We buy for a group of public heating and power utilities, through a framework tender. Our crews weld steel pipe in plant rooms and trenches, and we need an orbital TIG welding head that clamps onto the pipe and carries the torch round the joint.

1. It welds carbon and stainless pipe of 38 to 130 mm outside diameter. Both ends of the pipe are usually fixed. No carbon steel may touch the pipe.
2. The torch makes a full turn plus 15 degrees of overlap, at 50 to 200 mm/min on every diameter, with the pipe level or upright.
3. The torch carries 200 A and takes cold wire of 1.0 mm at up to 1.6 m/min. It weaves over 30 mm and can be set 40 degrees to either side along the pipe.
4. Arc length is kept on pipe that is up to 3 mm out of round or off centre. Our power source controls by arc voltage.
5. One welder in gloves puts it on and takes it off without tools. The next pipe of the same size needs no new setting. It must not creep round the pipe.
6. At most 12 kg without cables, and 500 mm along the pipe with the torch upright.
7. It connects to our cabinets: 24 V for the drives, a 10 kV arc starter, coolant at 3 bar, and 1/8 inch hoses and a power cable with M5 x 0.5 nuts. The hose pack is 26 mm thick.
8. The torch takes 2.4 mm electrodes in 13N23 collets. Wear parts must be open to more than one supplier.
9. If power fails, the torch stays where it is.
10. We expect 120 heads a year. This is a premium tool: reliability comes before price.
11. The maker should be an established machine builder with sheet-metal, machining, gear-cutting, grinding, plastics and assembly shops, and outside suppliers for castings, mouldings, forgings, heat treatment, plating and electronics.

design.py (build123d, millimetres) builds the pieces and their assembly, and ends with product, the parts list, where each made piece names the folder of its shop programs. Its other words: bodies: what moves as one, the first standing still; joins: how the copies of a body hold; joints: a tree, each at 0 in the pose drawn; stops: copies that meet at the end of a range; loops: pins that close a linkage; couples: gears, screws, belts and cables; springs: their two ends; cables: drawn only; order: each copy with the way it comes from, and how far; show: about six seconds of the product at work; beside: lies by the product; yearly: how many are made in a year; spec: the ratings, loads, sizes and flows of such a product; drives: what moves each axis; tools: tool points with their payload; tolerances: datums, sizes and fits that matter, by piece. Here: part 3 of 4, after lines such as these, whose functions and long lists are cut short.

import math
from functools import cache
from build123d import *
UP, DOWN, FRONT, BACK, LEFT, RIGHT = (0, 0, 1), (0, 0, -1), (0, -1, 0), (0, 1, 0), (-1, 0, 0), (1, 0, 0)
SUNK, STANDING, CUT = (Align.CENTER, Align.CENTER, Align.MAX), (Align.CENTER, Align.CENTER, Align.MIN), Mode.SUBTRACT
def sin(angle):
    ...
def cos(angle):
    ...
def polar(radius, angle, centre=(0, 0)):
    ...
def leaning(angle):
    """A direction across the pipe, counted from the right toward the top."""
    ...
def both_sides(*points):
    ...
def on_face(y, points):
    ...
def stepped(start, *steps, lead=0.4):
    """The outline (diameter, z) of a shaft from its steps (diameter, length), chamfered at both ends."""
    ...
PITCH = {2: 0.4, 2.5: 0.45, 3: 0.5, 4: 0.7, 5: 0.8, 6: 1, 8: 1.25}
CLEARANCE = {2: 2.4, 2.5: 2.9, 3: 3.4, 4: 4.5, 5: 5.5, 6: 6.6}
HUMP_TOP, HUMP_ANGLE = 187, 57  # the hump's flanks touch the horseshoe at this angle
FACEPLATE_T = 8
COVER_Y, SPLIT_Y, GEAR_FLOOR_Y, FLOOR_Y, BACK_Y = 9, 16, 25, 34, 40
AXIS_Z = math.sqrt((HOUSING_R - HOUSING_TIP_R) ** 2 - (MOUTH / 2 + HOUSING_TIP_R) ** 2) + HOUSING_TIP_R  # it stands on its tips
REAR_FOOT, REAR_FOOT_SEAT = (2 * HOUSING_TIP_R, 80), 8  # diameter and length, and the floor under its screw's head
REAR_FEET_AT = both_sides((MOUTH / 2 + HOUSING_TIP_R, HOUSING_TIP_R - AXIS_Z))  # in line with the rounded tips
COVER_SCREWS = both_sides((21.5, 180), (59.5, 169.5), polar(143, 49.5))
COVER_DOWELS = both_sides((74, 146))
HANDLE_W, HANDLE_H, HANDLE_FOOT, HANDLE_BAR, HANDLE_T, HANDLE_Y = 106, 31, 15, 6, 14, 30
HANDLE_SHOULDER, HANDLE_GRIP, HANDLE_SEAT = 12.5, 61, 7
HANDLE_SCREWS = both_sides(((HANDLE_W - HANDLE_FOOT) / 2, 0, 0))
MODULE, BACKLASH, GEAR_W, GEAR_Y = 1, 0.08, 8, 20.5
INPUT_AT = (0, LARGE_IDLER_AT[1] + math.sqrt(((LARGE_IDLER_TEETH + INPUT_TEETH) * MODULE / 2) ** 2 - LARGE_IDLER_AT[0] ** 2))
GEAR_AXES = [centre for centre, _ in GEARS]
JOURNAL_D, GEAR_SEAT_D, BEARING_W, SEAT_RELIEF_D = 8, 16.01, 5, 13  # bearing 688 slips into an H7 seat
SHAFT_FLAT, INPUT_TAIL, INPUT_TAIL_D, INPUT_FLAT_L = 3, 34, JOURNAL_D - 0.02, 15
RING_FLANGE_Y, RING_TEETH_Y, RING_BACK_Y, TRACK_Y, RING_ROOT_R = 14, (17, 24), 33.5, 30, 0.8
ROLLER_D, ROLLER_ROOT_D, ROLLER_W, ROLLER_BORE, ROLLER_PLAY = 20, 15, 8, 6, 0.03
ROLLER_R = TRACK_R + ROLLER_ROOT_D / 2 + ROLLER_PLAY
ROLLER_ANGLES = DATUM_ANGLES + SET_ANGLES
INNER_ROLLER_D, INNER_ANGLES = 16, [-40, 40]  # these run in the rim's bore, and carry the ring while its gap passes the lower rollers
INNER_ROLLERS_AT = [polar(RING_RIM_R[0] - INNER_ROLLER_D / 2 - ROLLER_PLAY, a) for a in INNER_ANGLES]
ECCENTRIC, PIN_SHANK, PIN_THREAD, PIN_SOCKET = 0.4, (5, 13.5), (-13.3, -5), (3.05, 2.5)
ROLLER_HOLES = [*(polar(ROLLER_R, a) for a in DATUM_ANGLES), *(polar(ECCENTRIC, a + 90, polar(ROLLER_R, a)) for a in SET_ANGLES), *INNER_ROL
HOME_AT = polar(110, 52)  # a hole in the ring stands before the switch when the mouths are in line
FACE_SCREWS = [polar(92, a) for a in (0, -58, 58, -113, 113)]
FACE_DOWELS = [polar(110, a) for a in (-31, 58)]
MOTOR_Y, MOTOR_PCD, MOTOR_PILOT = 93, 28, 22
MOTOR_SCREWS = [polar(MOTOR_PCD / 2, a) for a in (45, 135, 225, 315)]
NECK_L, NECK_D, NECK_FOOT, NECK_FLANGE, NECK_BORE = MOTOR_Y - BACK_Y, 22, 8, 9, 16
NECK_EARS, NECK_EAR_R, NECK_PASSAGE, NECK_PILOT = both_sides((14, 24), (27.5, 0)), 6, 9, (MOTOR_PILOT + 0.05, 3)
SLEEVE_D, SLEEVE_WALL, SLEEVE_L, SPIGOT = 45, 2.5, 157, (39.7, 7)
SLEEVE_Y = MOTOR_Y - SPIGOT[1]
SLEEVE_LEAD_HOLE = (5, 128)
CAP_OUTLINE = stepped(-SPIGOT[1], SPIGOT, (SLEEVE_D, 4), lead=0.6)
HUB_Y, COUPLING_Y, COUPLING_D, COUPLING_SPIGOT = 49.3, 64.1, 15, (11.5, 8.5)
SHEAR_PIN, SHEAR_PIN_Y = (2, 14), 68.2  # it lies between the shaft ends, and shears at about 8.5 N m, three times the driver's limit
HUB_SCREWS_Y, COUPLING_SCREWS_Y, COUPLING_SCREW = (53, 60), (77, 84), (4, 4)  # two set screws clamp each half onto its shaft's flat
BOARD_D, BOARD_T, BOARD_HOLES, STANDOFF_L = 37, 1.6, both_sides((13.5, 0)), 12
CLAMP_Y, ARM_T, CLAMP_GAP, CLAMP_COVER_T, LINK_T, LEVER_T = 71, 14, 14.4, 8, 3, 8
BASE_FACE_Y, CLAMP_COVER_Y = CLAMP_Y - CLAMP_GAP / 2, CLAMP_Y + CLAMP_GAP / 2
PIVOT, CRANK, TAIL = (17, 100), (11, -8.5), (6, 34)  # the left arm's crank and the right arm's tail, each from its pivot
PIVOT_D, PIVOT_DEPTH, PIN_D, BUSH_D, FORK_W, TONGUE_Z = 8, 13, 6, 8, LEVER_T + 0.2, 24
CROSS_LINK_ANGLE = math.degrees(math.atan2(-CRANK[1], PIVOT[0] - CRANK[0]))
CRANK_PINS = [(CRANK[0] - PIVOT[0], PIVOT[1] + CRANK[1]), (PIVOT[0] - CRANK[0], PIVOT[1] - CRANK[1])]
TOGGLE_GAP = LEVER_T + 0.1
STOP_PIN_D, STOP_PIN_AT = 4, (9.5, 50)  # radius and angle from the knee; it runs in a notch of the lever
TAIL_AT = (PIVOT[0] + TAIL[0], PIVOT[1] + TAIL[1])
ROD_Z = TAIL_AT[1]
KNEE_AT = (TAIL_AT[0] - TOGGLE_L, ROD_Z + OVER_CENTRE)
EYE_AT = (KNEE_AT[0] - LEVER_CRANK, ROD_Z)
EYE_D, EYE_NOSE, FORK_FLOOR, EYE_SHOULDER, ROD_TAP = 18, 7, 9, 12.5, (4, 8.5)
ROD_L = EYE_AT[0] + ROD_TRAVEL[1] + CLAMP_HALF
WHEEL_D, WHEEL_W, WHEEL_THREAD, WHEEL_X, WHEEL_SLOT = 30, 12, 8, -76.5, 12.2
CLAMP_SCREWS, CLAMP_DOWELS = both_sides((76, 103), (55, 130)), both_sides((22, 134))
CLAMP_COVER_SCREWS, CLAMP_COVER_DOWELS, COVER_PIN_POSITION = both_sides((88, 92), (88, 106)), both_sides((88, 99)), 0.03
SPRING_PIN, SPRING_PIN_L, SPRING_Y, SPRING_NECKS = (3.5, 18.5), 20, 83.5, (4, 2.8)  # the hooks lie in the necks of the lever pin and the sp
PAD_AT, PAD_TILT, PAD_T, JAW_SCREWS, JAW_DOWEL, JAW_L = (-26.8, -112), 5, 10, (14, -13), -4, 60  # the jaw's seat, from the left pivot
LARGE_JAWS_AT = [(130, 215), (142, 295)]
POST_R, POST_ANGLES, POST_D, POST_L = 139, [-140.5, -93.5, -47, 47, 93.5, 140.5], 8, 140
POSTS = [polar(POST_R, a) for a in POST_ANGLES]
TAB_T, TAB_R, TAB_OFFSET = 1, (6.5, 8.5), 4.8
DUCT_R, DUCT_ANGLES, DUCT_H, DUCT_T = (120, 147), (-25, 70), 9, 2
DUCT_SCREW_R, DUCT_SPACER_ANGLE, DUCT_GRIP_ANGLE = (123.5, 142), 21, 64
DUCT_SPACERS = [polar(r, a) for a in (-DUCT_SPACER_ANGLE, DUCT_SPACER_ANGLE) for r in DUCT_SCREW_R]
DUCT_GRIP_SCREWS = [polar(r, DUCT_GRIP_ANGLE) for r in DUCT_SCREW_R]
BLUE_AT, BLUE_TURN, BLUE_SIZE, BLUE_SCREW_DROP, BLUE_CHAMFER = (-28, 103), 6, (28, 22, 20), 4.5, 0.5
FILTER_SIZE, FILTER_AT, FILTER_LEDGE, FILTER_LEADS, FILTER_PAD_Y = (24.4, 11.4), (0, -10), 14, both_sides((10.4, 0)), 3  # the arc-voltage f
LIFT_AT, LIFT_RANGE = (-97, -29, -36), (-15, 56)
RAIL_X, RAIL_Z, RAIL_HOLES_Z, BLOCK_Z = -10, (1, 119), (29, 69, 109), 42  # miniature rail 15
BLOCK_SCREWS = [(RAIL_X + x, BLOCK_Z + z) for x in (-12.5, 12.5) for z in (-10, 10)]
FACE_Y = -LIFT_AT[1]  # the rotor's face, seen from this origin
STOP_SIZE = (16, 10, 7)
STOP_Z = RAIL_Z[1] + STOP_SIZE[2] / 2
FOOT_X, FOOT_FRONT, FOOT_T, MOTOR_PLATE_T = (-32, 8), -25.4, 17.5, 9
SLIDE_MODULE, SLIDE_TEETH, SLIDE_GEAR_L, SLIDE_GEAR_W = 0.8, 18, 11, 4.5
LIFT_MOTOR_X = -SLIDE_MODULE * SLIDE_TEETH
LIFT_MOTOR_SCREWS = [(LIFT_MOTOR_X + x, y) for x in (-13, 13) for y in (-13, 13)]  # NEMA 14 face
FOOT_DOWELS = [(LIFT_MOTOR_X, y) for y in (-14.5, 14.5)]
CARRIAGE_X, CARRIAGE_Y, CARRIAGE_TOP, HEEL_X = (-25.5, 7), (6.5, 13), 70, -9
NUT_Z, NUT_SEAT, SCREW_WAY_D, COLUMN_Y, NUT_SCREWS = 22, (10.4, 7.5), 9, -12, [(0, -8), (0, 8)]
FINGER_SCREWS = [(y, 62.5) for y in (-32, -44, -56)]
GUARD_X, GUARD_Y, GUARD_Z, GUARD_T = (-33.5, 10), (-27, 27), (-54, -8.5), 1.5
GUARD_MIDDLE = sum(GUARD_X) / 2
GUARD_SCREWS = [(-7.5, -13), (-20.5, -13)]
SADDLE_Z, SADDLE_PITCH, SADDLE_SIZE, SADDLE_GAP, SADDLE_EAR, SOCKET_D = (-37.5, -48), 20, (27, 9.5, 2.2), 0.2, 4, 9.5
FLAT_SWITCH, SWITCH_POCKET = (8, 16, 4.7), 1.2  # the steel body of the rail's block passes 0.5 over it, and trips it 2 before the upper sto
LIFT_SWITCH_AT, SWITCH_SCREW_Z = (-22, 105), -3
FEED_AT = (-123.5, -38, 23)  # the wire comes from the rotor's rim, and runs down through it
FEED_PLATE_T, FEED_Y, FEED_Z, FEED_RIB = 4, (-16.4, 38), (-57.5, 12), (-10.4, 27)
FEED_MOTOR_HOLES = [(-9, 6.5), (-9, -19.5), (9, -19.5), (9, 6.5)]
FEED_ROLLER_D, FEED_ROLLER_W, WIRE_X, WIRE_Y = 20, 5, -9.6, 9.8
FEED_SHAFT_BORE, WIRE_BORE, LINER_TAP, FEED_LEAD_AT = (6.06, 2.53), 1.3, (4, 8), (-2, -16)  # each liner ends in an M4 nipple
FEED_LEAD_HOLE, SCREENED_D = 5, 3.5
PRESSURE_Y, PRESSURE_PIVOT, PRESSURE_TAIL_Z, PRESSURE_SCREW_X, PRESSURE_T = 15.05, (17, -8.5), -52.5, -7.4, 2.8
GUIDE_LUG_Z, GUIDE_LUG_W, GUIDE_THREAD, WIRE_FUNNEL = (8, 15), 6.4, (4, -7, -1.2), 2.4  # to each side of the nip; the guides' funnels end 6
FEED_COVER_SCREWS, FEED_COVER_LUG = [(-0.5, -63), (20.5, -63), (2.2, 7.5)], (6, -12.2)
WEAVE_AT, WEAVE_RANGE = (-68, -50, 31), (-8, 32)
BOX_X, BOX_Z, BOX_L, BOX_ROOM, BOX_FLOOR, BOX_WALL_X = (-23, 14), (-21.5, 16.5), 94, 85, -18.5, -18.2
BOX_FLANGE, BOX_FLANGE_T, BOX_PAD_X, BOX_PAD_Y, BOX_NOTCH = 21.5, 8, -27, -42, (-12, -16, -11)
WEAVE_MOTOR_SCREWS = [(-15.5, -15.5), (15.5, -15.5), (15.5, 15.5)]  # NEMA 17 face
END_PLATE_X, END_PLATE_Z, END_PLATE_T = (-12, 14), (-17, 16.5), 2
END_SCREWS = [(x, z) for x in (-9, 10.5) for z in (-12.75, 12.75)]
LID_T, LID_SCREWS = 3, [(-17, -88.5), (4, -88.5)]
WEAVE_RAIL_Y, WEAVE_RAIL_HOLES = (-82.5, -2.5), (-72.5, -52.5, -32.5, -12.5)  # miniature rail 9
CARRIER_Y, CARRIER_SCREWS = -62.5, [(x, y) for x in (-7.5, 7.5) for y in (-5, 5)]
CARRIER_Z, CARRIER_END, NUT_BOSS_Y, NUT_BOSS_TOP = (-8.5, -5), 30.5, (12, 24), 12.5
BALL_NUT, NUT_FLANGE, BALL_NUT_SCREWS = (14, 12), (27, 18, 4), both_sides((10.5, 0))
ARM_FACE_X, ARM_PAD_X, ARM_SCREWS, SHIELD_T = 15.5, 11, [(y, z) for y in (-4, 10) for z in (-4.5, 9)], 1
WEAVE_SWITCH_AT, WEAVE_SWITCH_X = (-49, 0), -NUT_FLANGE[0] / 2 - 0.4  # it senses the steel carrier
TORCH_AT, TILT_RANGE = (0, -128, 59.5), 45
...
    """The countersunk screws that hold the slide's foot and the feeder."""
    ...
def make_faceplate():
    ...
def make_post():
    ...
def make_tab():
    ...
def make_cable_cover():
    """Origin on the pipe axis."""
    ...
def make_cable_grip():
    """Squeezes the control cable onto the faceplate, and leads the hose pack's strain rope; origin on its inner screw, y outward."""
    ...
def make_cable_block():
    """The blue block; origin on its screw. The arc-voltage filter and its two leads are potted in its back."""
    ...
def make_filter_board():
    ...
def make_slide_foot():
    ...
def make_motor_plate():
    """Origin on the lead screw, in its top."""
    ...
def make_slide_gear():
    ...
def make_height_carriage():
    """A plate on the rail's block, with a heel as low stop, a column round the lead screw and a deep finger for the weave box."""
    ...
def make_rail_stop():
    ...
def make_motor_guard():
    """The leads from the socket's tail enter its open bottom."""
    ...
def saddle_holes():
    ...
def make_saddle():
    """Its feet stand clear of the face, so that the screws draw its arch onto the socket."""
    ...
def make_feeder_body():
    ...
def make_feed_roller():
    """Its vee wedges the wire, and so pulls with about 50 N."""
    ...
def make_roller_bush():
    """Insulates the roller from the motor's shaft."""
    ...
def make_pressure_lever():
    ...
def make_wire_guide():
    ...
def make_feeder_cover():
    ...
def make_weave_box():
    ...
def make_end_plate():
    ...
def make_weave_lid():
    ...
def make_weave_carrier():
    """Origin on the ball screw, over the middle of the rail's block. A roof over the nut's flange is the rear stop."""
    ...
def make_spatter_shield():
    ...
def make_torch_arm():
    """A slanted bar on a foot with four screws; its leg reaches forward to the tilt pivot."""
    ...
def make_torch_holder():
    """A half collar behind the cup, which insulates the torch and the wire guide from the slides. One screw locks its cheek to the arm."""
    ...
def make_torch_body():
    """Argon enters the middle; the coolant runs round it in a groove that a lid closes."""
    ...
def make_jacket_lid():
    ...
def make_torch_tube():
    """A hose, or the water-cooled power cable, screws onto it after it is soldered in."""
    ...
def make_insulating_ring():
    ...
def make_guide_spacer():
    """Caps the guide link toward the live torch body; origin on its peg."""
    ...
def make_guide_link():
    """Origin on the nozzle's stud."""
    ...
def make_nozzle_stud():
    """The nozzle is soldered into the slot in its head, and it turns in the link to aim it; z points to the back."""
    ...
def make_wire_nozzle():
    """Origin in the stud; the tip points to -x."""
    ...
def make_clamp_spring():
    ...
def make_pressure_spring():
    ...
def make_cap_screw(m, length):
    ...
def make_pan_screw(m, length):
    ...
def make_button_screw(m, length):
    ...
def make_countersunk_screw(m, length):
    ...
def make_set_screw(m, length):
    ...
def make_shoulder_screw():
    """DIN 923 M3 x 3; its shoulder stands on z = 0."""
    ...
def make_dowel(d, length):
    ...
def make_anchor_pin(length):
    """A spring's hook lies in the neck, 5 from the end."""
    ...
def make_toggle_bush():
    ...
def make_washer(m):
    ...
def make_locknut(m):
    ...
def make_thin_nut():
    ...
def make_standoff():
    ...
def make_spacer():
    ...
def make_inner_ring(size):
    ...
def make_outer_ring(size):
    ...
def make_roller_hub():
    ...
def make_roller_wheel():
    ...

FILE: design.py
@cache
def make_inner_roller_wheel():
    with BuildPart() as wheel:
        turned(stepped(0.5, (INNER_ROLLER_D, ROLLER_W - 1), lead=0.3), bore=9.1)
    return wheel.part


def rail_section(kind, play=0.0):
    half, height = kind["width"] / 2 + play, kind["height"]
    side = [(half, -play), (half, 0.45 * height), (half - 0.1 * height, 0.62 * height), (half, 0.8 * height), (half, height + play)]
    return Plane.YZ * outline(*side, *((-y, z) for y, z in side[::-1]))


def make_rail(kind, ends, screws):
    """It runs along x."""
    with BuildPart() as rail:
        extrude(Pos(ends[0], 0, 0) * rail_section(kind), ends[1] - ends[0])
        counterbored([(x, 0, kind["height"]) for x in screws], UP, 3, kind["height"], kind["sink"])
    return rail.part


def block_holes(kind):
    return [(x * kind["holes"][0] / 2, y * kind["holes"][1] / 2, kind["top"]) for x in (-1, 1) for y in (-1, 1)]


def make_rail_block(kind):
    (length, width), gap, top = kind["block"], kind["gap"], kind["top"]
    with BuildPart() as carriage:
        block((-0.32 * length, 0.32 * length), (-width / 2, width / 2), (gap, top))
        block((-length / 2, length / 2), (0.4 - width / 2, width / 2 - 0.4), (gap, top - 0.5))
        extrude(rail_section(kind, 0.05), length, both=True, mode=CUT)
        holes(block_holes(kind), UP, 3, kind["deep"])
    return carriage.part


def stepper_holes(kind):
    return [(x * kind["pitch"] / 2, y * kind["pitch"] / 2, 0) for x in (-1, 1) for y in (-1, 1)]


def make_stepper(kind):
    """Its face lies on z = 0, its body below."""
    side, length = kind["side"], kind["length"]
    with BuildPart() as motor:
        Box(side, side, length, align=SUNK)
        chamfer(motor.edges().filter_by(Axis.Z), kind["corner"])
        with BuildSketch(Plane.XY.offset(-8)):  # the laminations stand back from the end caps
            Rectangle(side + 1, side + 1)
            Rectangle(side - 0.6, side - 0.6, mode=CUT)
        extrude(amount=17 - length, mode=CUT)
        Cylinder(MOTOR_PILOT / 2, 2, align=STANDING)
        holes([(0, 0, 2)], UP, kind["bore"] + 0.1, length - 2)
        holes(stepper_holes(kind), UP, 3, kind["deep"])
    return motor.part


def make_stepper_shaft():
    with BuildPart() as shaft:
        turned(stepped(-23.9, (5, 45.9)))
        block((2, 3), (-3, 3), (7, 22), CUT)
    return shaft.part


def make_ball_screw():
    """The weave motor's own shaft, with a journal at its free end."""
    with BuildPart() as screw:
        turned(stepped(-29.9, (8, 29.9 + BOX_FLANGE_T + BOX_ROOM), (5, BOX_L - BOX_ROOM - END_PLATE_T - 0.3)))
    return screw.part


def make_ball_nut():
    """Its flange bears on z = 0. It stays on a transfer sleeve, which keeps its balls in, until the screw is run into it."""
    across, flats, thick = NUT_FLANGE
    with BuildPart() as nut:
        turned(stepped(-thick, (across, thick), BALL_NUT), bore=8.05)
        for side in (-1, 1):
            block((-across, across), sorted((side * flats / 2, side * across)), (-thick, 0), CUT)
        holes([(*p, 0) for p in BALL_NUT_SCREWS], UP, CLEARANCE[3], thick)
    return nut.part


def make_lead_screw():
    """Sold with its end turned and flatted for the bearings and the gear."""
    journal = 2 * BEARING_W + SLIDE_GEAR_L
    with BuildPart() as screw:
        turned(stepped(-FOOT_T - BEARING_W, (5, journal), (6.8, FOOT_T + BEARING_W - journal), (8, LEAD_SCREW_TOP)))
        block((2, 3), (-3, 3), (1 - FOOT_T, 5 - FOOT_T), CUT)
    return screw.part


def make_lead_nut():
    """The top of its flange lies on z = 0."""
    with BuildPart() as nut:
        turned(stepped(-5, (10.2, 1.5), (22, 3.5), (10.2, 7)), bore=8.05)
        for side in (-1, 1):
            block(sorted((side * 6.5, side * 12)), (-12, 12), (-4, 1), CUT)
        holes([(*p, 0) for p in NUT_SCREWS], UP, 3.5, 3.5)
    return nut.part


def make_orbit_motor():
    """Gearhead, motor and encoder; its face lies on z = 0."""
    with BuildPart() as motor:
        turned(stepped(-110.5, (32, 14), (35.8, 57), (36, 39.5), (MOTOR_PILOT, 2.5)))
        block((-7.5, 7.5), (-10, -5), (-115, -110))
        holes([(0, 0, 2.5)], UP, JOURNAL_D + 0.1, 14.5)
        holes([(*p, 0) for p in MOTOR_SCREWS], UP, 3, 7)
    return motor.part


def make_orbit_motor_shaft():
    with BuildPart() as shaft:
        turned(stepped(-11.9, (JOURNAL_D, 31.9)))
        block((SHAFT_FLAT, JOURNAL_D), (-JOURNAL_D, JOURNAL_D), (5, 20), CUT)
    return shaft.part


def make_feed_motor():
    """In the feeder's frame: worm box, motor and encoder."""
    with BuildPart() as motor:
        block((0, 19), (-12, 12), (-26.5, 11.5))
        fillet(motor.edges().filter_by(Axis.X), 2)
        with Locations((9.5, 0, -26.5)):
            Cylinder(9.4, 32, align=SUNK)
        with Locations(at((0, 0, 0), LEFT)):
            Cylinder(5, 2, align=STANDING)
        holes([(-2, 0, 0)], LEFT, 6.1, 17)
        holes([(0, y, z) for y, z in FEED_MOTOR_HOLES], LEFT, 3, 5)
    return motor.part


def make_feed_motor_shaft():
    end = FEED_ROLLER_W / 2 - WIRE_X - 0.1
    with BuildPart() as shaft:
        turned(stepped(-14.9, (6, 14.9 + end), lead=0.2))
        block((2.5, 4), (-4, 4), (end + 0.1 - FEED_ROLLER_W, end), CUT)
        holes([(0, 0, end)], UP, 3, 7)
    return shaft.part


def make_barrel_switch():
    """Its sensing face lies on z = 0."""
    with BuildPart() as switch:
        turned(stepped(0, (5, SWITCH_L), lead=0.3))
    return switch.part


def make_flat_switch():
    with BuildPart() as switch:
        Box(*FLAT_SWITCH, align=STANDING)
        countersunk([(0, SWITCH_SCREW_Z, FLAT_SWITCH[2])], UP, 3, FLAT_SWITCH[2])
    return switch.part

def make_panel_socket():
    """M12, eight poles; its flange sits on z = 0."""
    with BuildPart() as socket:
        turned(stepped(-19, (7, 4), (16, 15), (20, 4)))
        holes([(0, 0, 4)], UP, 12, 9)
    return socket.part


def make_angled_plug():
    """Its cable leaves along +x."""
    with BuildPart() as plug:
        turned(stepped(0, (12, 8.5), (20, 5.5), (19, 21.5), lead=0.8))
        with Locations(at((0, 0, 26), RIGHT)):
            Cylinder(7.5, 29, align=STANDING)
    return plug.part


def make_grommet():
    """Its groove takes the sleeve's wall, from z = 0 inward."""
    hole = SLEEVE_LEAD_HOLE[0]
    with BuildPart() as grommet:
        turned(stepped(-SLEEVE_WALL - 1.3, (hole + 2, 1), (hole, SLEEVE_WALL + 0.3), (hole + 2, 1), lead=0.3), bore=3)
    return grommet.part


def make_lead_bush():
    """Its flange bears on z = 0."""
    with BuildPart() as bush:
        turned(stepped(0.2 - FEED_PLATE_T, (FEED_LEAD_HOLE + 0.2, FEED_PLATE_T - 0.2), (FEED_LEAD_HOLE + 2, 1), lead=0.3), bore=SCREENED_D)
    return bush.part


def make_push_pull_socket():
    """Its mouth lies on z = 0."""
    with BuildPart() as socket:
        turned(stepped(-SOCKET_L, (SOCKET_D, SOCKET_L), lead=0.6))
        holes([(0, 0, 0)], UP, 6.5, 8)
    return socket.part


def make_push_pull_plug():
    with BuildPart() as plug:
        turned(stepped(-8, (6.5, 8), (7.4, 1.5), *[(8.4, 1.4), (7.8, 0.6)] * 5, (8, PLUG_L - 11.5), (5.5, 4)))
    return plug.part


def make_plug_boot():
    with BuildPart() as boot:
        turned([(8, 0), (8, 4), (5.6, BOOT_L)], inside=[(5.5, 0), (5.5, 4), (4.5, 4), (4.5, BOOT_L)])
    return boot.part


# ================================================================ Torch spares, in the torch's frame
def make_gas_lens():
    """Its M10 x 1 stem goes into the body until its neck bears on the brass, and the cup screws onto its rim."""
    with BuildPart() as lens:
        turned(stepped(LENS_END, (LENS_D, LENS_RIM_Z - LENS_END), (TORCH_BOSS[0], TORCH_BOSS[1] - LENS_RIM_Z), (LENS_THREAD[0], -TORCH_BOSS[1])), bore=ELECTRODE_D + 0.1)
        holes([(0, 0, 0)], UP, 7, -COLLET_Z[0])
        holes([(*polar(4, a), LENS_END) for a in (0, 90, 180, 270)], DOWN, 2.5, 10)
    return lens.part


def make_collet():
    with BuildPart() as collet:
        turned(stepped(COLLET_Z[0], (4, COLLET_Z[1] - COLLET_Z[0] - 2), (6.4, 2)), bore=ELECTRODE_D - 0.04)
        block((-0.2, 0.2), (-3, 3), (COLLET_Z[0], 0), CUT)
    return collet.part


def make_electrode():
    with BuildPart() as electrode:
        turned([(0.3, ELECTRODE_Z[0]), (ELECTRODE_D, ELECTRODE_Z[0] + 5), (ELECTRODE_D, ELECTRODE_Z[1])])
    return electrode.part


def make_gas_cup():
    (wide, narrow), (upper, lower), top = (d / 2 for d in CUP_D), CUP_STEP_Z, -INSULATOR_H
    with BuildPart() as cup:
        revolve(Plane.XZ * outline((wide, top), (wide, upper, 5), (narrow, lower, 3), (narrow, CUP_END, 0.8), (8, CUP_END), (8, upper), (LENS_D / 2, LENS_END - 0.5), (LENS_D / 2, top)), Axis.Z)
    return cup.part


def make_back_cap():
    """Its M8 x 1 stem presses the collet."""
    foot, top, bore = COLLET_Z[1], BACK_CAP_TOP, BACK_CAP_BORE / 2
    grooves = [p for z in SEALS_Z for p in ((4.8, z - 0.9), (3.75, z - 0.9), (3.75, z + 0.9), (4.8, z + 0.9))]
    with BuildPart() as cap:
        revolve(Plane.XZ * outline((bore, foot), (4, foot), (4, 12.5), (4.8, 12.5), *grooves, (4.8, 22.5),
                                   (6.6, 22.5, 0.6), (6.6, 28.5, 2), (5.5, 32, 3), (3.5, top, 3.2), (0, top), (0, top - 3), (bore, top - 3)), Axis.Z)
        holes([(*polar(7.3, a), 22) for a in range(0, 360, 30)], DOWN, 2, 7)
    return cap.part


def make_cap_seal():
    with BuildPart() as seal:
        Torus(4.5, 0.75)
    return seal.part


def make_hose_end():
    """A swivel nut that seals on the tube's face, as its maker crimps it to a hose or the power cable. The flats lie beyond the tubes' ends."""
    with BuildPart() as fitting:
        turned(stepped(0, (FERRULE_D, FITTING_L), lead=0.3), bore=TUBE_BORE)
        holes([(0, 0, 0)], DOWN, TUBE_THREAD[0], TUBE_THREAD[2] - 1)
        for side in (-1, 1):
            block((-FERRULE_D, FERRULE_D), sorted((side * 2.75, side * FERRULE_D)), (TUBE_THREAD[2], TUBE_THREAD[2] + 4), CUT)
    return fitting.part


def make_power_fitting():
    return make_hose_end()


def make_sense_tag():
    """A ring terminal with the high-voltage resistor of the arc-voltage lead in its sleeve."""
    with BuildPart() as tag:
        turned([(5.5, 0), (5.5, TAG_T)], bore=3.2)
        block((-1.5, 1.5), (2, RESISTOR_AT[0]), (0, TAG_T))
        with Locations(at((RESISTOR_X[0], *RESISTOR_AT), RIGHT)):
            Cylinder(RESISTOR_D / 2, RESISTOR_X[1] - RESISTOR_X[0], align=STANDING)
        with Locations(at((TAG_TAIL_X, *RESISTOR_AT), leaning(TAG_SLOPE))):
            Cylinder(1.5, TAG_L, align=STANDING)
    return tag.part


def make_torch_sleeve():
    """Covers the tubes and the three hose ends, and gathers the hoses; z runs along them from the body."""
    step, taper, end = (x - TORCH_SLEEVE_X[0] for x in TORCH_SLEEVE_X[1:])
    wide = 2 * TUBES[-1][0] + FERRULE_D
    with BuildPart() as sleeve:
        for wall, length in ((2, step), (1.5, taper)):
            with BuildSketch():
                SlotOverall(wide + 2 * wall, FERRULE_D + 2 * wall)
            extrude(amount=length)
        for wall, mode in ((1.5, Mode.ADD), (0, CUT)):
            for z, width in ((taper, wide), (end, 17)):
                with BuildSketch(Plane.XY.offset(z)):
                    SlotOverall(width + 2 * wall, FERRULE_D + 2 * wall)
            loft(mode=mode)
        holes([(y, 0, 0) for y, _ in TUBES], DOWN, FERRULE_D - SLEEVE_GRIP, taper)
    return sleeve.part


def make_cable_tie_tie():
    r = CABLE_TIE_BUNDLE / 2
    with BuildPart() as tie:
        with Locations((-r - CABLE_TIE_T / 2, 0, -r - CABLE_TIE_HEAD_H / 2)):
            Box(CABLE_TIE_HEAD_L, CABLE_TIE_HEAD_W, CABLE_TIE_HEAD_H)
            fillet(tie.edges().filter_by(Axis.Z), CABLE_TIE_HEAD_L / 5)
            fillet(tie.faces().sort_by(Axis.Z)[0].edges(), CABLE_TIE_T / 3)
            Box(CABLE_TIE_T * 2, CABLE_TIE_W + 0.6, CABLE_TIE_HEAD_H, mode=Mode.SUBTRACT)  # the slot for the tail
            Box(CABLE_TIE_T, CABLE_TIE_W, CABLE_TIE_HEAD_H)  # the tail, cut flush
        with BuildSketch(Plane.XZ):  # the strap leaves the head sideways and comes back down into it
            Circle(r + CABLE_TIE_T)
            with Locations((-(r + CABLE_TIE_T) / 2, -(r + CABLE_TIE_T) / 2)):
                Rectangle(r + CABLE_TIE_T, r + CABLE_TIE_T)
            Circle(r, mode=Mode.SUBTRACT)
            with Locations((-r / 2, -r / 2)):
                Rectangle(r, r, mode=Mode.SUBTRACT)
        extrude(amount=CABLE_TIE_W / 2, both=True)
        if CABLE_TIE_HOLE:  # the screw eye below the head, its back flush with the head's side, so that the tail runs along the wall
            with BuildSketch(Plane((-r - CABLE_TIE_T / 2 - CABLE_TIE_HEAD_L / 2, 0, -r - CABLE_TIE_HEAD_H - CABLE_TIE_HOLE), (0, 1, 0), (1, 0, 0))):
                Circle(CABLE_TIE_HOLE)
                with Locations((0, CABLE_TIE_HOLE / 2 + 0.5)):
                    Rectangle(1.4 * CABLE_TIE_HOLE, CABLE_TIE_HOLE + 1)
                Circle(CABLE_TIE_HOLE / 2, mode=Mode.SUBTRACT)
            extrude(amount=CABLE_TIE_EYE_T)
    return tie.part


def make_pack_grip():
    """A wire-mesh stocking, which closes on the hose pack when the rope pulls its eye."""
    with BuildPart() as grip:
        turned([(PACK_D + 2, 0), (PACK_D + 2, STOCKING_L)], bore=PACK_D - STOCKING_GRIP)
        with Locations(at(STOCKING_EYE, FRONT)):
            Torus(4, 1)
    return grip.part


# ================================================================ Assembly
def frame(origin):
    """Gives places in a frame that is measured from the pipe axis."""
    return lambda point=(0, 0, 0), way=UP, across=None: Pos(0, 0, AXIS_Z) * Pos(origin) * at(point, way, across)


head, lift, feed, weave, torch = (frame(origin) for origin in ((0, 0, 0), LIFT_AT, FEED_AT, WEAVE_AT, TORCH_AT))
motor = frame((0, 0, INPUT_AT[1]))
carrier = frame(Vector(WEAVE_AT) + Vector(0, CARRIER_Y, 0))
guide = frame(Vector(TORCH_AT) + Vector(*GUIDE_AT, GUIDE_TOP - GUIDE_DROP))
arms = {side: frame((-side * PIVOT[0], CLAMP_Y, PIVOT[1])) for side in (1, -1)}


def facing(y, points, way=FRONT, place=head):
    return [place(p, way) for p in on_face(y, points)]


GEAR_PLACES = [head((x, GEAR_Y, z), FRONT, leaning(phase)) for (x, z), phase in zip(GEAR_AXES, gear_phases())]
FLAT_WAY = leaning(gear_phases()[-1])
GEAR_BEARINGS = [*facing(GEAR_FLOOR_Y, GEAR_AXES, BACK), *facing(SPLIT_Y, GEAR_AXES)]
ROLLERS = [head(*on_face(FLOOR_Y, [polar(ROLLER_R, a)]), FRONT, leaning(-a)) for a in ROLLER_ANGLES]
INNER_ROLLERS = facing(FLOOR_Y, INNER_ROLLERS_AT)
COUPLING = motor((0, COUPLING_Y, 0), BACK, FLAT_WAY)
CAP_Y = SLEEVE_Y + SLEEVE_L
BOARD_Y, SOCKET_Y = CAP_Y - SPIGOT[1] - STANDOFF_L, CAP_Y + CAP_OUTLINE[-1][1]
ROD_END = head((EYE_AT[0] - ROD_L, CLAMP_Y, ROD_Z), LEFT)
BLUE_BLOCK = head(*on_face(0, [BLUE_AT]), FRONT, leaning(BLUE_TURN))
SLIDE_GEAR_WAY = (cos(180 / SLIDE_TEETH), sin(180 / SLIDE_TEETH), 0)
SLIDE_GEARS = [lift((0, 0, -FOOT_T), UP, SLIDE_GEAR_WAY), lift((LIFT_MOTOR_X, 0, -FOOT_T))]
LIFT_MOTOR = lift((LIFT_MOTOR_X, 0, -FOOT_T - MOTOR_PLATE_T))
SLIDE_BEARINGS = [lift((0, 0, SLIDE_GEAR_L - FOOT_T)), lift((0, 0, -FOOT_T), DOWN), weave((0, END_PLATE_T + 0.3 - BOX_L, 0), BACK)]
SADDLES = [*(lift((GUARD_MIDDLE, GUARD_Y[0], z), FRONT, across) for z, across in zip(SADDLE_Z, (RIGHT, LEFT))), weave((0, BOX_FLANGE_T / 2, BOX_FLANGE))]
SOCKETS = [lift((GUARD_MIDDLE, GUARD_Y[0] - SOCKET_D / 2, SADDLE_Z[0] + SADDLE_SIZE[1] / 2)), weave((0, -4, BOX_FLANGE + SOCKET_D / 2), FRONT)]
PRESSURE_BEARING = feed((WIRE_X + 2, PRESSURE_Y, 0), LEFT)
PRESSURE_SEAT = feed((PRESSURE_SCREW_X, PRESSURE_PIVOT[0] - 2, PRESSURE_TAIL_Z), FRONT)
ROLLER_FACE_X = WIRE_X - FEED_ROLLER_W / 2
TILT_LOCK = torch((HOLDER_X[0] - ARM_LEG_T + TILT_SINK[1], *TILT_AT), LEFT)
HOSE_END_X = TUBE_SEAT_X + TUBE_SHANK + 1
TAG = torch((*TORCH_SCREWS[0], TORCH_LUG[2]))
NOZZLE = guide((0, STUD_SLOT_Z, 0), FRONT, leaning(NOZZLE_SLOPE))
CLAMP_SPRING_PLACE = head(SPRING_FROM, tuple((Vector(SPRING_TO) - Vector(SPRING_FROM)).normalized())) * Pos(0, 0, -SPRING_NECKS[0] / 2)
JACKET_TIES = [head(point, leaning(slope), (1, 2, 0)) * Rot(0, 0, -135) * Rot(90, 0, 0) for point, slope in PACK_TIES]


def on_loop(angle):
    """A place on the hose pack's service loop; z runs along it, and x points to its middle."""
    start = head(PACK_LOOP_AT, leaning(PACK_LOOP_SLOPE), leaning(PACK_LOOP_SLOPE + 90)) * Rot(0, 0, PACK_LOOP_LEAN)
    return start * Pos(PACK_LOOP_R, 0, 0) * Rot(0, angle, 0) * Pos(-PACK_LOOP_R, 0, 0)


PACK_GRIP = on_loop(PACK_LOOP_ANGLE)

if __name__ == "__main__":
    assembly = Compound(children=[
        head() * make_housing(),  # Housing-1
        head() * make_gear_cover(),  # Gear cover-1
        *[p * make_cap_screw(4, 10) for p in facing(COVER_Y + 4.2, COVER_SCREWS)],  # Gear cover screw
        *[p * make_dowel(4, 10) for p in facing(SPLIT_Y + 7, COVER_DOWELS)],  # Gear cover dowel
        head((0, HANDLE_Y, HUMP_TOP)) * make_handle(),  # Handle-1
        *[head((x, HANDLE_Y, HUMP_TOP + HANDLE_SEAT)) * make_cap_screw(5, 16) for x, _, _ in HANDLE_SCREWS],  # Handle screw
        *[p * make_rear_foot() for p in facing(BACK_Y, REAR_FEET_AT, BACK)],  # Rear foot
        *[p * make_cap_screw(5, 16) for p in facing(BACK_Y + REAR_FOOT_SEAT, REAR_FEET_AT, BACK)],  # Rear foot screw
        *[p * make_pinion() for p in GEAR_PLACES[0:2]],  # Pinion
        *[p * make_small_idler() for p in GEAR_PLACES[2:4]],  # Small idler
        *[p * make_large_idler() for p in GEAR_PLACES[4:6]],  # Large idler
        GEAR_PLACES[6] * make_input_gear(),  # Input gear-1
        *[p * make_inner_ring(688) for p in GEAR_BEARINGS],  # Gear bearing inner ring
        *[p * make_outer_ring(688) for p in GEAR_BEARINGS],  # Gear bearing outer ring
        head(way=FRONT) * make_ring_gear(),  # Ring gear-1
        *[p * make_roller_hub() for p in ROLLERS],  # Roller hub
        *[p * make_roller_wheel() for p in ROLLERS],  # Roller wheel
        *[p * make_roller_hub() for p in INNER_ROLLERS],  # Inner roller hub
        *[p * make_inner_roller_wheel() for p in INNER_ROLLERS],  # Inner roller wheel
        *[p * make_datum_pin() for p in ROLLERS[:3] + INNER_ROLLERS],  # Datum pin
        *[p * make_roller_pin() for p in ROLLERS[3:]],  # Roller pin
        *[p * make_locknut(5) for p in facing(BACK_Y, ROLLER_HOLES, BACK)],  # Roller locknut
        *[p * make_barrel_switch() for p in (*facing(FLOOR_Y, [HOME_AT], BACK), weave((WEAVE_SWITCH_X, *WEAVE_SWITCH_AT), LEFT))],  # Home switch
        *[p * make_thin_nut() for p in (*facing(BACK_Y, [HOME_AT], BACK), weave((BOX_X[0], *WEAVE_SWITCH_AT), LEFT))],  # Switch nut

        motor((0, BACK_Y, 0), BACK, LEFT) * make_motor_neck(),  # Motor neck-1
        *[p * make_cap_screw(5, 16) for p in facing(BACK_Y + NECK_FOOT, NECK_EARS, BACK, motor)],  # Neck screw
        motor((0, MOTOR_Y, 0), FRONT) * make_orbit_motor(),  # Orbit motor-1
        motor((0, MOTOR_Y, 0), FRONT, FLAT_WAY) * make_orbit_motor_shaft(),  # Orbit motor shaft-1
        *[p * make_cap_screw(3, 14) for p in facing(MOTOR_Y - NECK_FLANGE, MOTOR_SCREWS, FRONT, motor)],  # Orbit motor screw
        COUPLING * make_overload_coupling(),  # Overload coupling-1
        motor((0, HUB_Y, 0), BACK, FLAT_WAY) * make_coupling_hub(),  # Coupling hub-1
        COUPLING * at((0, -SHEAR_PIN[1] / 2, SHEAR_PIN_Y - COUPLING_Y), BACK) * make_dowel(*SHEAR_PIN),  # Shear pin-1
        *[COUPLING * at((SHAFT_FLAT + COUPLING_SCREW[1], 0, y - COUPLING_Y), RIGHT) * make_set_screw(*COUPLING_SCREW) for y in HUB_SCREWS_Y + COUPLING_SCREWS_Y],  # Coupling screw
        motor((0, SLEEVE_Y, 0), BACK) * make_motor_sleeve(),  # Motor sleeve-1
        motor((0, CAP_Y, 0), BACK) * make_sleeve_cap(),  # Sleeve cap-1
        *[motor(Vector(way) * SLEEVE_D / 2 + Vector(0, y, 0), way) * make_button_screw(3, 6) for y, ways in ((MOTOR_Y - SPIGOT[1] / 2, (LEFT, RIGHT)), (CAP_Y - SPIGOT[1] / 2, (UP, DOWN))) for way in ways],  # Sleeve screw
        motor((SLEEVE_D / 2, SLEEVE_Y + SLEEVE_LEAD_HOLE[1], 0), RIGHT) * make_grommet(),  # Grommet-1
        *[p * make_standoff() for p in facing(CAP_Y - SPIGOT[1], BOARD_HOLES, FRONT, motor)],  # Standoff
        motor((0, BOARD_Y, 0), FRONT) * make_junction_board(),  # Junction board-1
        *[p * make_pan_screw(2.5, 6) for p in facing(BOARD_Y - BOARD_T, BOARD_HOLES, FRONT, motor)],  # Board screw
        motor((0, SOCKET_Y, 0), BACK) * make_panel_socket(),  # Orbit socket-1
        motor((0, SOCKET_Y - 4.5, 0), BACK) * make_angled_plug(),  # Orbit plug-1

        head() * make_clamp_base(),  # Clamp base-1
        *[p * make_cap_screw(5, 25) for p in facing(BASE_FACE_Y - 6.8, CLAMP_SCREWS, BACK)],  # Clamp base screw
        *[p * make_dowel(4, 12) for p in facing(BACK_Y - 8, CLAMP_DOWELS, BACK)],  # Clamp dowel
        head() * make_clamp_cover(),  # Clamp cover-1
        *[p * make_cap_screw(5, 16) for p in facing(CLAMP_COVER_Y + CLAMP_COVER_T, CLAMP_COVER_SCREWS, BACK)],  # Clamp cover screw
        *[p * make_dowel(4, 12) for p in facing(CLAMP_COVER_Y - 7, CLAMP_COVER_DOWELS, BACK)],  # Clamp cover dowel
        *[p * make_dowel(PIVOT_D, 35) for p in facing(BASE_FACE_Y - PIVOT_DEPTH, both_sides(PIVOT), BACK)],  # Arm pivot
        arms[1]() * make_left_arm(),  # Left arm-1
        arms[-1]() * make_right_arm(),  # Right arm-1
        *[arm(across=(side, 0, 0)) * make_jaw() for side, arm in arms.items()],  # Jaw
        *[arm(*on_face(0, [on_pad(s, -PAD_T, side)]), pad_way(side)) * make_countersunk_screw(4, 14) for side, arm in arms.items() for s in JAW_SCREWS],  # Jaw screw
        *[arm(*on_face(0, [on_pad(JAW_DOWEL, 3.5, side)]), pad_way(side)) * make_dowel(3, 12) for side, arm in arms.items()],  # Jaw dowel
        *[head((0, CLAMP_Y + y, PIVOT[1]), FRONT, leaning(CROSS_LINK_ANGLE)) * make_cross_link() for y in (-ARM_T / 2 - 0.1, ARM_T / 2 + 0.1 + LINK_T)],  # Cross link
        *[p * make_dowel(PIN_D, 20) for p in facing(CLAMP_Y + 10, CRANK_PINS)],  # Cross link pin
        head((EYE_AT[0], CLAMP_Y + LEVER_T / 2, ROD_Z), FRONT) * make_clamp_lever(),  # Clamp lever-1
        *[p * make_toggle_bush() for p in facing(CLAMP_Y + LEVER_T / 2, [EYE_AT, KNEE_AT, TAIL_AT])],  # Toggle bush
        *[head(*on_face(CLAMP_Y + y, [KNEE_AT]), FRONT) * make_toggle_link() for y in (-TOGGLE_GAP / 2, TOGGLE_GAP / 2 + LINK_T)],  # Toggle link
        *[p * make_toggle_pin() for p in facing(CLAMP_Y, [KNEE_AT, TAIL_AT])],  # Toggle pin
        head(*on_face(CLAMP_Y + ARM_T / 2, [polar(*STOP_PIN_AT, KNEE_AT)]), FRONT) * make_dowel(STOP_PIN_D, ARM_T),  # Stop pin-1
        head((EYE_AT[0], CLAMP_Y, ROD_Z), LEFT) * make_eye_rod(),  # Eye rod-1
        head((EYE_AT[0], CLAMP_Y, ROD_Z), BACK) * make_lever_pin(),  # Lever pin-1
        head((WHEEL_X - WHEEL_W / 2, CLAMP_Y, ROD_Z), RIGHT) * make_adjusting_wheel(),  # Adjusting wheel-1
        *[p * make_washer(4) for p in (ROD_END, TILT_LOCK)],  # Washer M4
        ROD_END * Pos(0, 0, WASHER[4][2]) * make_cap_screw(4, 8),  # Rod screw-1
        head(SPRING_TO, BACK) * Pos(0, 0, 5 - SPRING_PIN_L) * make_anchor_pin(SPRING_PIN_L),  # Spring pin-1
        CLAMP_SPRING_PLACE * make_clamp_spring(),  # Clamp spring-1
        *[at((x, y, JAW_L / 2), BACK) * make_large_jaw() for x, y in LARGE_JAWS_AT],  # Large jaw

        head() * make_faceplate(),  # Faceplate-1
        *[p * make_cap_screw(4, 10) for p in facing(4.1, FACE_SCREWS)],  # Faceplate screw
        *[p * make_dowel(3, 10) for p in facing(RING_FLANGE_Y, FACE_DOWELS)],  # Faceplate dowel
        *[p * make_post() for p in facing(0, POSTS)],  # Post
        *[head((x, -POST_L, z), FRONT, leaning(-a)) * make_tab() for (x, z), a in zip(POSTS, POST_ANGLES)],  # Tab
        *[p * make_pan_screw(3, 6) for p in facing(-POST_L - TAB_T, POSTS)],  # Tab screw
        head((0, -DUCT_H, 0), FRONT) * make_cable_cover(),  # Cable cover-1
        *[p * make_spacer() for p in facing(0, DUCT_SPACERS)],  # Cover spacer
        head(*on_face(0, DUCT_GRIP_SCREWS[:1]), FRONT, leaning(-DUCT_GRIP_ANGLE)) * make_cable_grip(),  # Cable grip-1
        *[p * make_button_screw(3, 16) for p in facing(-DUCT_H - DUCT_T, DUCT_SPACERS + DUCT_GRIP_SCREWS)],  # Cable cover screw
        BLUE_BLOCK * make_cable_block(),  # Cable block-1
        BLUE_BLOCK * at((*FILTER_AT, FILTER_LEDGE), DOWN) * make_filter_board(),  # Filter board-1
        head(*on_face(2 - BLUE_SIZE[2], [BLUE_AT]), FRONT) * make_cap_screw(3, 25),  # Cable block screw-1

        lift((RAIL_X, FACE_Y, 0), FRONT, UP) * make_rail(RAIL_15, RAIL_Z, RAIL_HOLES_Z),  # Height rail-1
        lift((RAIL_X, FACE_Y, BLOCK_Z), FRONT, UP) * make_rail_block(RAIL_15),  # Height block-1
        *[lift((RAIL_X, FACE_Y - RAIL_15["height"] + RAIL_15["sink"], z), FRONT) * make_cap_screw(3, 12) for z in RAIL_HOLES_Z],  # Height rail screw
        lift((RAIL_X, FACE_Y, STOP_Z), FRONT) * make_rail_stop(),  # Rail stop-1
        lift((RAIL_X, FACE_Y - STOP_SIZE[1], STOP_Z), FRONT) * make_button_screw(3, 16),  # Rail stop screw-1
        lift(*on_face(FACE_Y + SWITCH_POCKET, [LIFT_SWITCH_AT]), FRONT) * make_flat_switch(),  # Height switch-1
        lift(*on_face(FACE_Y + SWITCH_POCKET - FLAT_SWITCH[2], [LIFT_SWITCH_AT]), FRONT) * Pos(0, SWITCH_SCREW_Z) * make_countersunk_screw(3, 10),  # Height switch screw-1
        lift() * make_height_carriage(),  # Height carriage-1
        *[p * make_button_screw(3, 10) for p in facing(CARRIAGE_Y[0], BLOCK_SCREWS, FRONT, lift)],  # Carriage screw
        lift((0, 0, NUT_Z)) * make_lead_nut(),  # Lead nut-1
        *[lift((*p, NUT_Z - 3.5), DOWN) * make_cap_screw(3, 8) for p in NUT_SCREWS],  # Lead nut screw
        SLIDE_GEARS[0] * Pos(0, 0, FOOT_T) * make_lead_screw(),  # Lead screw-1
        lift() * make_slide_foot(),  # Slide foot-1
        *[p * make_countersunk_screw(4, 16) for p in facing(FACEPLATE_T, faceplate_rear_screws(), BACK)],  # Rear screw

        lift((0, 0, -FOOT_T)) * make_motor_plate(),  # Motor plate-1
        *[lift((*p, 6 - FOOT_T), DOWN) * make_dowel(3, 12) for p in FOOT_DOWELS],  # Foot dowel
        *[p * make_inner_ring(685) for p in SLIDE_BEARINGS],  # Screw bearing inner ring
        *[p * make_outer_ring(685) for p in SLIDE_BEARINGS],  # Screw bearing outer ring
        *[p * make_slide_gear() for p in SLIDE_GEARS],  # Slide gear
        *[p * at((6, 0, 3), RIGHT) * make_set_screw(3, 4) for p in SLIDE_GEARS],  # Set screw
        LIFT_MOTOR * make_stepper(NEMA_14),  # Height motor-1
        LIFT_MOTOR * make_stepper_shaft(),  # Height motor shaft-1
        *[lift((*p, -5)) * make_cap_screw(3, 25) for p in LIFT_MOTOR_SCREWS],  # Height motor screw
        lift() * make_motor_guard(),  # Motor guard-1
        *[lift((GUARD_X[0], y, z), LEFT) * make_pan_screw(3, 6) for y, z in GUARD_SCREWS],  # Guard screw
        *[p * make_saddle() for p in SADDLES],  # Saddle
        *[p * Pos(side * SADDLE_PITCH / 2, 0, SADDLE_SIZE[2]) * make_pan_screw(3, 8) for p in SADDLES for side in (-1, 1)],  # Saddle screw
        *[p * make_locknut(3) for p in facing(GUARD_Y[0] + GUARD_T, saddle_holes(), BACK, lift)],  # Saddle nut
        *[p * make_push_pull_socket() for p in SOCKETS],  # Slide socket
        *[p * make_push_pull_plug() for p in SOCKETS],  # Slide plug
        *[p * Pos(0, 0, PLUG_L) * make_plug_boot() for p in SOCKETS],  # Plug boot

        feed() * make_feeder_body(),  # Feeder body-1
        feed() * make_feed_motor(),  # Feed motor-1
        feed(way=LEFT) * make_feed_motor_shaft(),  # Feed motor shaft-1
        *[feed((-FEED_PLATE_T, y, z), LEFT) * make_countersunk_screw(3, 8) for y, z in FEED_MOTOR_HOLES[:3]],  # Feed motor screw
        feed((-FEED_PLATE_T, *FEED_LEAD_AT), LEFT) * make_lead_bush(),  # Lead bush-1
        feed((WIRE_X, 0, 0), LEFT) * make_feed_roller(),  # Feed roller-1
        feed((WIRE_X, 0, 0), LEFT) * make_roller_bush(),  # Roller bush-1
        *[p * make_washer(3) for p in (feed((ROLLER_FACE_X, 0, 0), LEFT), guide((0, -GUIDE_LINK[1] / 2, 0), FRONT), PRESSURE_BEARING * Pos(0, 0, BEARINGS[623][3]))],  # Washer M3
        feed((ROLLER_FACE_X - WASHER[3][2], 0, 0), LEFT) * make_pan_screw(3, 6),  # Feed roller screw-1
        feed() * make_pressure_lever(),  # Pressure lever-1
        feed((-FEED_PLATE_T, *PRESSURE_PIVOT), LEFT) * make_shoulder_screw(),  # Lever pivot-1
        PRESSURE_BEARING * make_inner_ring(623),  # Pressure bearing inner ring-1
        PRESSURE_BEARING * make_outer_ring(623),  # Pressure bearing outer ring-1
        PRESSURE_BEARING * Pos(0, 0, BEARINGS[623][3] + WASHER[3][2]) * make_button_screw(3, 8),  # Pressure bearing screw-1
        PRESSURE_SEAT * make_pressure_spring(),  # Pressure spring-1
        PRESSURE_SEAT * Pos(0, 0, PRESSURE_SPRING[4]) * make_cap_screw(3, 30),  # Pressure screw-1
        *[feed((WIRE_X, WIRE_Y, way[2] * GUIDE_LUG_Z[1]), way) * make_wire_guide() for way in (UP, DOWN)],  # Wire guide
        feed((0, FEED_Y[0], 0), FRONT) * make_feeder_cover(),  # Feeder cover-1
        *[p * make_button_screw(3, 5) for p in facing(FEED_Y[0] - GUARD_T, FEED_COVER_SCREWS, FRONT, feed)],  # Feeder cover screw

        weave() * make_weave_box(),  # Weave box-1
        *[lift((-CARRIAGE_X[1], *p), LEFT) * make_cap_screw(4, 16) for p in FINGER_SCREWS],  # Weave box screw
        weave((0, 0, BOX_FLOOR), UP, BACK) * make_rail(RAIL_9, WEAVE_RAIL_Y, WEAVE_RAIL_HOLES),  # Weave rail-1
        carrier((0, 0, BOX_FLOOR), UP, BACK) * make_rail_block(RAIL_9),  # Weave block-1
        *[weave((0, y, BOX_FLOOR + RAIL_9["height"] - RAIL_9["sink"])) * make_cap_screw(3, 6) for y in WEAVE_RAIL_HOLES],  # Weave rail screw
        carrier() * make_weave_carrier(),  # Weave carrier-1
        *[carrier((*p, CARRIER_Z[1])) * make_cap_screw(3, 6) for p in CARRIER_SCREWS],  # Carrier screw
        carrier((0, NUT_BOSS_Y[1], 0), FRONT) * make_ball_nut(),  # Ball nut-1
        *[p * make_button_screw(3, 10) for p in facing(NUT_BOSS_Y[1] + NUT_FLANGE[2], BALL_NUT_SCREWS, BACK, carrier)],  # Ball nut screw
        weave((0, BOX_FLANGE_T, 0), FRONT) * make_stepper(NEMA_17),  # Weave motor-1
        weave((0, BOX_FLANGE_T, 0), FRONT) * make_ball_screw(),  # Ball screw-1
        *[p * make_cap_screw(3, 12) for p in facing(0, WEAVE_MOTOR_SCREWS, FRONT, weave)],  # Weave motor screw
        weave((0, END_PLATE_T - BOX_L, 0), FRONT) * make_end_plate(),  # End plate-1
        *[p * make_pan_screw(2.5, 8) for p in facing(-BOX_L, END_SCREWS, FRONT, weave)],  # End plate screw
        weave() * make_weave_lid(),  # Weave lid-1
        *[weave((*p, BOX_Z[1] + LID_T)) * make_countersunk_screw(3, 8) for p in LID_SCREWS],  # Lid screw
        carrier((ARM_FACE_X, 0, 0), RIGHT) * make_spatter_shield(),  # Spatter shield-1

        torch() * make_torch_arm(),  # Torch arm-1
        *[torch((ARM_FOOT_X + ARM_FOOT_T, y, z), RIGHT) * make_pan_screw(3, 8) for y, z in ARM_FOOT_SCREWS],  # Torch arm screw
        torch((HOLDER_X[0] + TILT_GROOVE[1] - 0.3, *TILT_PIN_AT), LEFT) * make_dowel(*TILT_PIN),  # Tilt pin-1
        torch() * make_torch_holder(),  # Torch holder-1
        TILT_LOCK * Pos(0, 0, WASHER[4][2]) * make_button_screw(4, 10),  # Tilt lock screw-1
        torch() * make_torch_body(),  # Torch body-1
        TAG * make_sense_tag(),  # Sense tag-1
        *[torch((*p, TORCH_LUG[2] + under)) * make_cap_screw(3, 12) for p, under in zip(TORCH_SCREWS, (TAG_T, 0))],  # Torch screw
        torch() * make_jacket_lid(),  # Jacket lid-1
        *[torch((TUBE_SEAT_X, *p), RIGHT) * make_torch_tube() for p in TUBES],  # Torch tube
        *[torch((HOSE_END_X, *p), RIGHT) * make_hose_end() for p in TUBES[:2]],  # Hose end
        torch((HOSE_END_X, *TUBES[2]), RIGHT) * make_power_fitting(),  # Power fitting-1
        torch((TORCH_SLEEVE_X[0], *TUBES[1]), RIGHT) * make_torch_sleeve(),  # Torch sleeve-1
        *[p * make_cable_tie_tie() for p in JACKET_TIES],  # Jacket tie
        PACK_GRIP * make_pack_grip(),  # Pack grip-1
        torch((0, 0, -INSULATOR_H)) * make_insulating_ring(),  # Insulating ring-1
        torch() * make_gas_lens(),  # Gas lens-1
        torch() * make_gas_cup(),  # Gas cup-1
        torch() * make_collet(),  # Collet-1
        torch() * make_electrode(),  # Electrode-1
        torch() * make_back_cap(),  # Back cap-1
        *[torch((0, 0, z)) * make_cap_seal() for z in SEALS_Z],  # Cap seal
        torch((*GUIDE_AT, GUIDE_TOP)) * make_guide_spacer(),  # Guide spacer-1
        guide() * make_guide_link(),  # Guide link-1
        *[torch((GUIDE_AT[0], GUIDE_RIB[0], z), BACK) * make_cap_screw(3, 16) for z in GUIDE_SCREWS_Z],  # Guide screw
        guide(way=BACK, across=leaning(NOZZLE_SLOPE)) * make_nozzle_stud(),  # Nozzle stud-1
        NOZZLE * make_wire_nozzle(),  # Wire nozzle-1
        guide((0, -GUIDE_LINK[1] / 2 - WASHER[3][2], 0), FRONT) * make_cap_screw(3, 4),  # Stud screw-1
        guide((STUD_OUTLINE[1][0] / 2 + 6, 0, 0), RIGHT) * make_pan_screw(2, 6),  # Stud lock screw-1
    ])


# ================================================================ Product
def made(name, material, finish, **more):
    return {name: {"folder": name.lower().replace(" ", "_"), "material": material, "finish": finish, **more}}


def bought(name, what, material, finish, grams, *threads):
    return {name: {"bought": what, "material": material, "finish": finish, "grams": grams, **({"threads": list(threads)} if threads else {})}}


def thread(male, d, start, end, pitch=None):
    start, end = (p if isinstance(p, tuple) else (0, 0, p) for p in (start, end))
    return {"male": male, "d": d, "pitch": pitch or PITCH[d], "from": list(start), "to": list(end)}


def taps(points, depth):
    return [thread(False, 3, (x, y, z), (x, y, z - depth)) for x, y, z in points]


def copies(name, last, first=1):
    return [f"{name}-{k}" for k in range(first, last + 1)]


def one(*names):
    return [f"{name}-1" for name in names]


def spot(place):
    return [round(v, 3) for v in place.position]


def joint(name, kind, on, place, axis, span=None, **more):
    """Each joint moves the body of its own name."""
    return {"name": name, "type": kind, "on": on, "moves": name, "at": spot(place), "axis": list(axis), **({"range": list(span)} if span else {}), **more}


def put(names, way=None, travel=30, **more):
    return {"put": [names] if isinstance(names, str) else names, **({"from": list(way), "travel": travel} if way else {}), **more}


def rings(bearing, k):
    return [f"{bearing} inner ring-{k}", f"{bearing} outer ring-{k}"]


def group(name, *steps):
    return {"group": name, "steps": list(steps)}


ALUMINIUM, SHEET_ALUMINIUM, STAINLESS, FREE_STAINLESS, HARD_STAINLESS, TOUGH_STEEL, GEAR_STEEL, BRASS = (
    "aluminium 6061-T6", "aluminium 5052-H32", "stainless steel 304", "stainless steel 303", "stainless steel 420", "alloy steel 42CrMo4", "case-hardening steel 16MnCr5", "brass C360")
BLACK, BRIGHT = "black anodised", "aluminium"
# 42CrMo4 and 420 are bought quenched and tempered. Screws on the rotor and on turning parts get threadlocker, but for the settings
STANDARD_PARTS = {
    "ISO4762 M3x4": ["Stud screw"], "ISO4762 M3x6": ["Weave rail screw", "Carrier screw"], "ISO4762 M3x8": ["Lead nut screw"],
    "ISO4762 M3x12": ["Height rail screw", "Weave motor screw", "Torch screw"], "ISO4762 M3x14": ["Orbit motor screw"], "ISO4762 M3x16": ["Guide screw"],
    "ISO4762 M3x25": ["Cable block screw", "Height motor screw"], "ISO4762 M3x30": ["Pressure screw"],
    "ISO4762 M4x8": ["Rod screw"], "ISO4762 M4x10": ["Gear cover screw", "Faceplate screw"], "ISO4762 M4x16": ["Weave box screw"],
    "ISO4762 M5x16": ["Neck screw", "Handle screw", "Rear foot screw", "Clamp cover screw"], "ISO4762 M5x25": ["Clamp base screw"],
    "ISO7045 M2x6": ["Stud lock screw"], "ISO7045 M2.5x6": ["Board screw"], "ISO7045 M2.5x8": ["End plate screw"],
    "ISO7045 M3x6": ["Tab screw", "Guard screw", "Feed roller screw"], "ISO7045 M3x8": ["Saddle screw", "Torch arm screw"],
    "ISO7380 M3x5": ["Feeder cover screw"], "ISO7380 M3x6": ["Sleeve screw"], "ISO7380 M3x8": ["Pressure bearing screw"], "ISO7380 M3x10": ["Carriage screw", "Ball nut screw"],
    "ISO7380 M3x16": ["Cable cover screw", "Rail stop screw"], "ISO7380 M4x10": ["Tilt lock screw"],
    "ISO10642 M3x8": ["Feed motor screw", "Lid screw"], "ISO10642 M3x10": ["Height switch screw"], "ISO10642 M4x14": ["Jaw screw"], "ISO10642 M4x16": ["Rear screw"],
    "ISO2338 2x8": ["Tilt pin"], "ISO2338 3x10": ["Faceplate dowel"], "ISO2338 3x12": ["Jaw dowel", "Foot dowel"], "ISO2338 4x10": ["Gear cover dowel"], "ISO2338 4x12": ["Clamp dowel", "Clamp cover dowel"],
    "ISO4026 M3x4": ["Set screw"], "ISO4026 M4x4": ["Coupling screw"], "ISO7089 M3": ["Washer M3"], "ISO7089 M4": ["Washer M4"], "ISO10511 M3": ["Saddle nut"], "ISO7040 M5": ["Roller locknut"], "ISO4035 M5x0.5": ["Switch nut"],
    "BEARING 688": ["Gear bearing inner ring", "Gear bearing outer ring"], "BEARING 685": ["Screw bearing inner ring", "Screw bearing outer ring"]}
ORBIT_MOTOR = "planetary gear motor 36 mm, 24 V, 1 A, 250 to 1, 22 rpm, 3 N m, encoder"
HEIGHT_MOTOR = "NEMA stepper motor 14, 35 x 28, D shaft 5, 0.12 N m, 0.8 A"
WEAVE_MOTOR = "NEMA 17 stepper motor with ball screw 8 x 2 and flanged nut, 0.26 N m, 1.3 A"
FEED_MOTOR = "worm gear motor 38 x 24, 24 V, 0.3 A, 30 rpm, 0.45 N m, encoder"
LEAD_SCREW = "lead screw Tr8 x 2 with machined end and flanged nut"
V_ROLLER, PLAIN_ROLLER = "V-groove track roller bearing 6 x 20 x 8", "track roller bearing 6 x 16 x 8"
CERAMIC_BEARING = "full-ceramic ball bearing 3 x 10 x 4, zirconia, 150 N at rest"
HEIGHT_RAIL, WEAVE_RAIL = "profile rail and carriage miniature 15, 118 long, 4.61 kN", "profile rail and carriage miniature 9, 80 long, 1.86 kN"
HOSE_NUT = thread(False, TUBE_THREAD[0], 0, TUBE_THREAD[2] - 1, TUBE_THREAD[1])

PIECES = {
    **made("Housing", ALUMINIUM, BLACK, threads=[thread(False, 5, *on_face(FLOOR_Y, [HOME_AT]), *on_face(BACK_Y, [HOME_AT]), 0.5)]),
    **made("Gear cover", ALUMINIUM, BRIGHT), **made("Handle", ALUMINIUM, BLACK), **made("Rear foot", ALUMINIUM, BLACK),
    **made("Pinion", GEAR_STEEL, "steel"), **made("Small idler", GEAR_STEEL, "steel"), **made("Large idler", GEAR_STEEL, "steel"), **made("Input gear", GEAR_STEEL, "steel"),
    **made("Ring gear", TOUGH_STEEL, "steel"),
    **made("Roller pin", TOUGH_STEEL, "blackened steel", threads=[thread(True, PIN_SHANK[0], *((ECCENTRIC, 0, z) for z in PIN_THREAD))]),
    **made("Datum pin", TOUGH_STEEL, "blackened steel", threads=[thread(True, PIN_SHANK[0], *PIN_THREAD)]),
    **made("Motor neck", ALUMINIUM, BLACK), **made("Motor sleeve", ALUMINIUM, BLACK), **made("Sleeve cap", ALUMINIUM, BLACK),
    **made("Overload coupling", FREE_STAINLESS, "stainless steel"), **made("Coupling hub", FREE_STAINLESS, "stainless steel"),
    **made("Junction board", "FR4", "green plastic"), **made("Filter board", "FR4", "green plastic"),
    **made("Clamp base", ALUMINIUM, BLACK), **made("Clamp cover", ALUMINIUM, BLACK), **made("Left arm", TOUGH_STEEL, "nickel"), **made("Right arm", TOUGH_STEEL, "nickel"),
    **made("Jaw", HARD_STAINLESS, "stainless steel"), **made("Large jaw", HARD_STAINLESS, "stainless steel"), **made("Clamp lever", TOUGH_STEEL, "nickel"), **made("Cross link", TOUGH_STEEL, "nickel"),
    **made("Toggle link", TOUGH_STEEL, "nickel"), **made("Eye rod", TOUGH_STEEL, "blackened steel", threads=[thread(True, 8, EYE_SHOULDER + 2, ROD_L)]),
    **made("Lever pin", TOUGH_STEEL, "steel"), **made("Toggle pin", TOUGH_STEEL, "ground steel"), **made("Adjusting wheel", BRASS, "brass", threads=[thread(False, 8, 0, WHEEL_W)]), **made("Clamp spring", "spring steel", "steel"),
    **made("Faceplate", ALUMINIUM, BLACK), **made("Post", HARD_STAINLESS, "stainless steel"), **made("Tab", STAINLESS, "stainless steel"),
    **made("Cable cover", SHEET_ALUMINIUM, BLACK), **made("Cable grip", ALUMINIUM, BLACK), **made("Cable block", "phenolic laminate", "#1558b0 paint"),
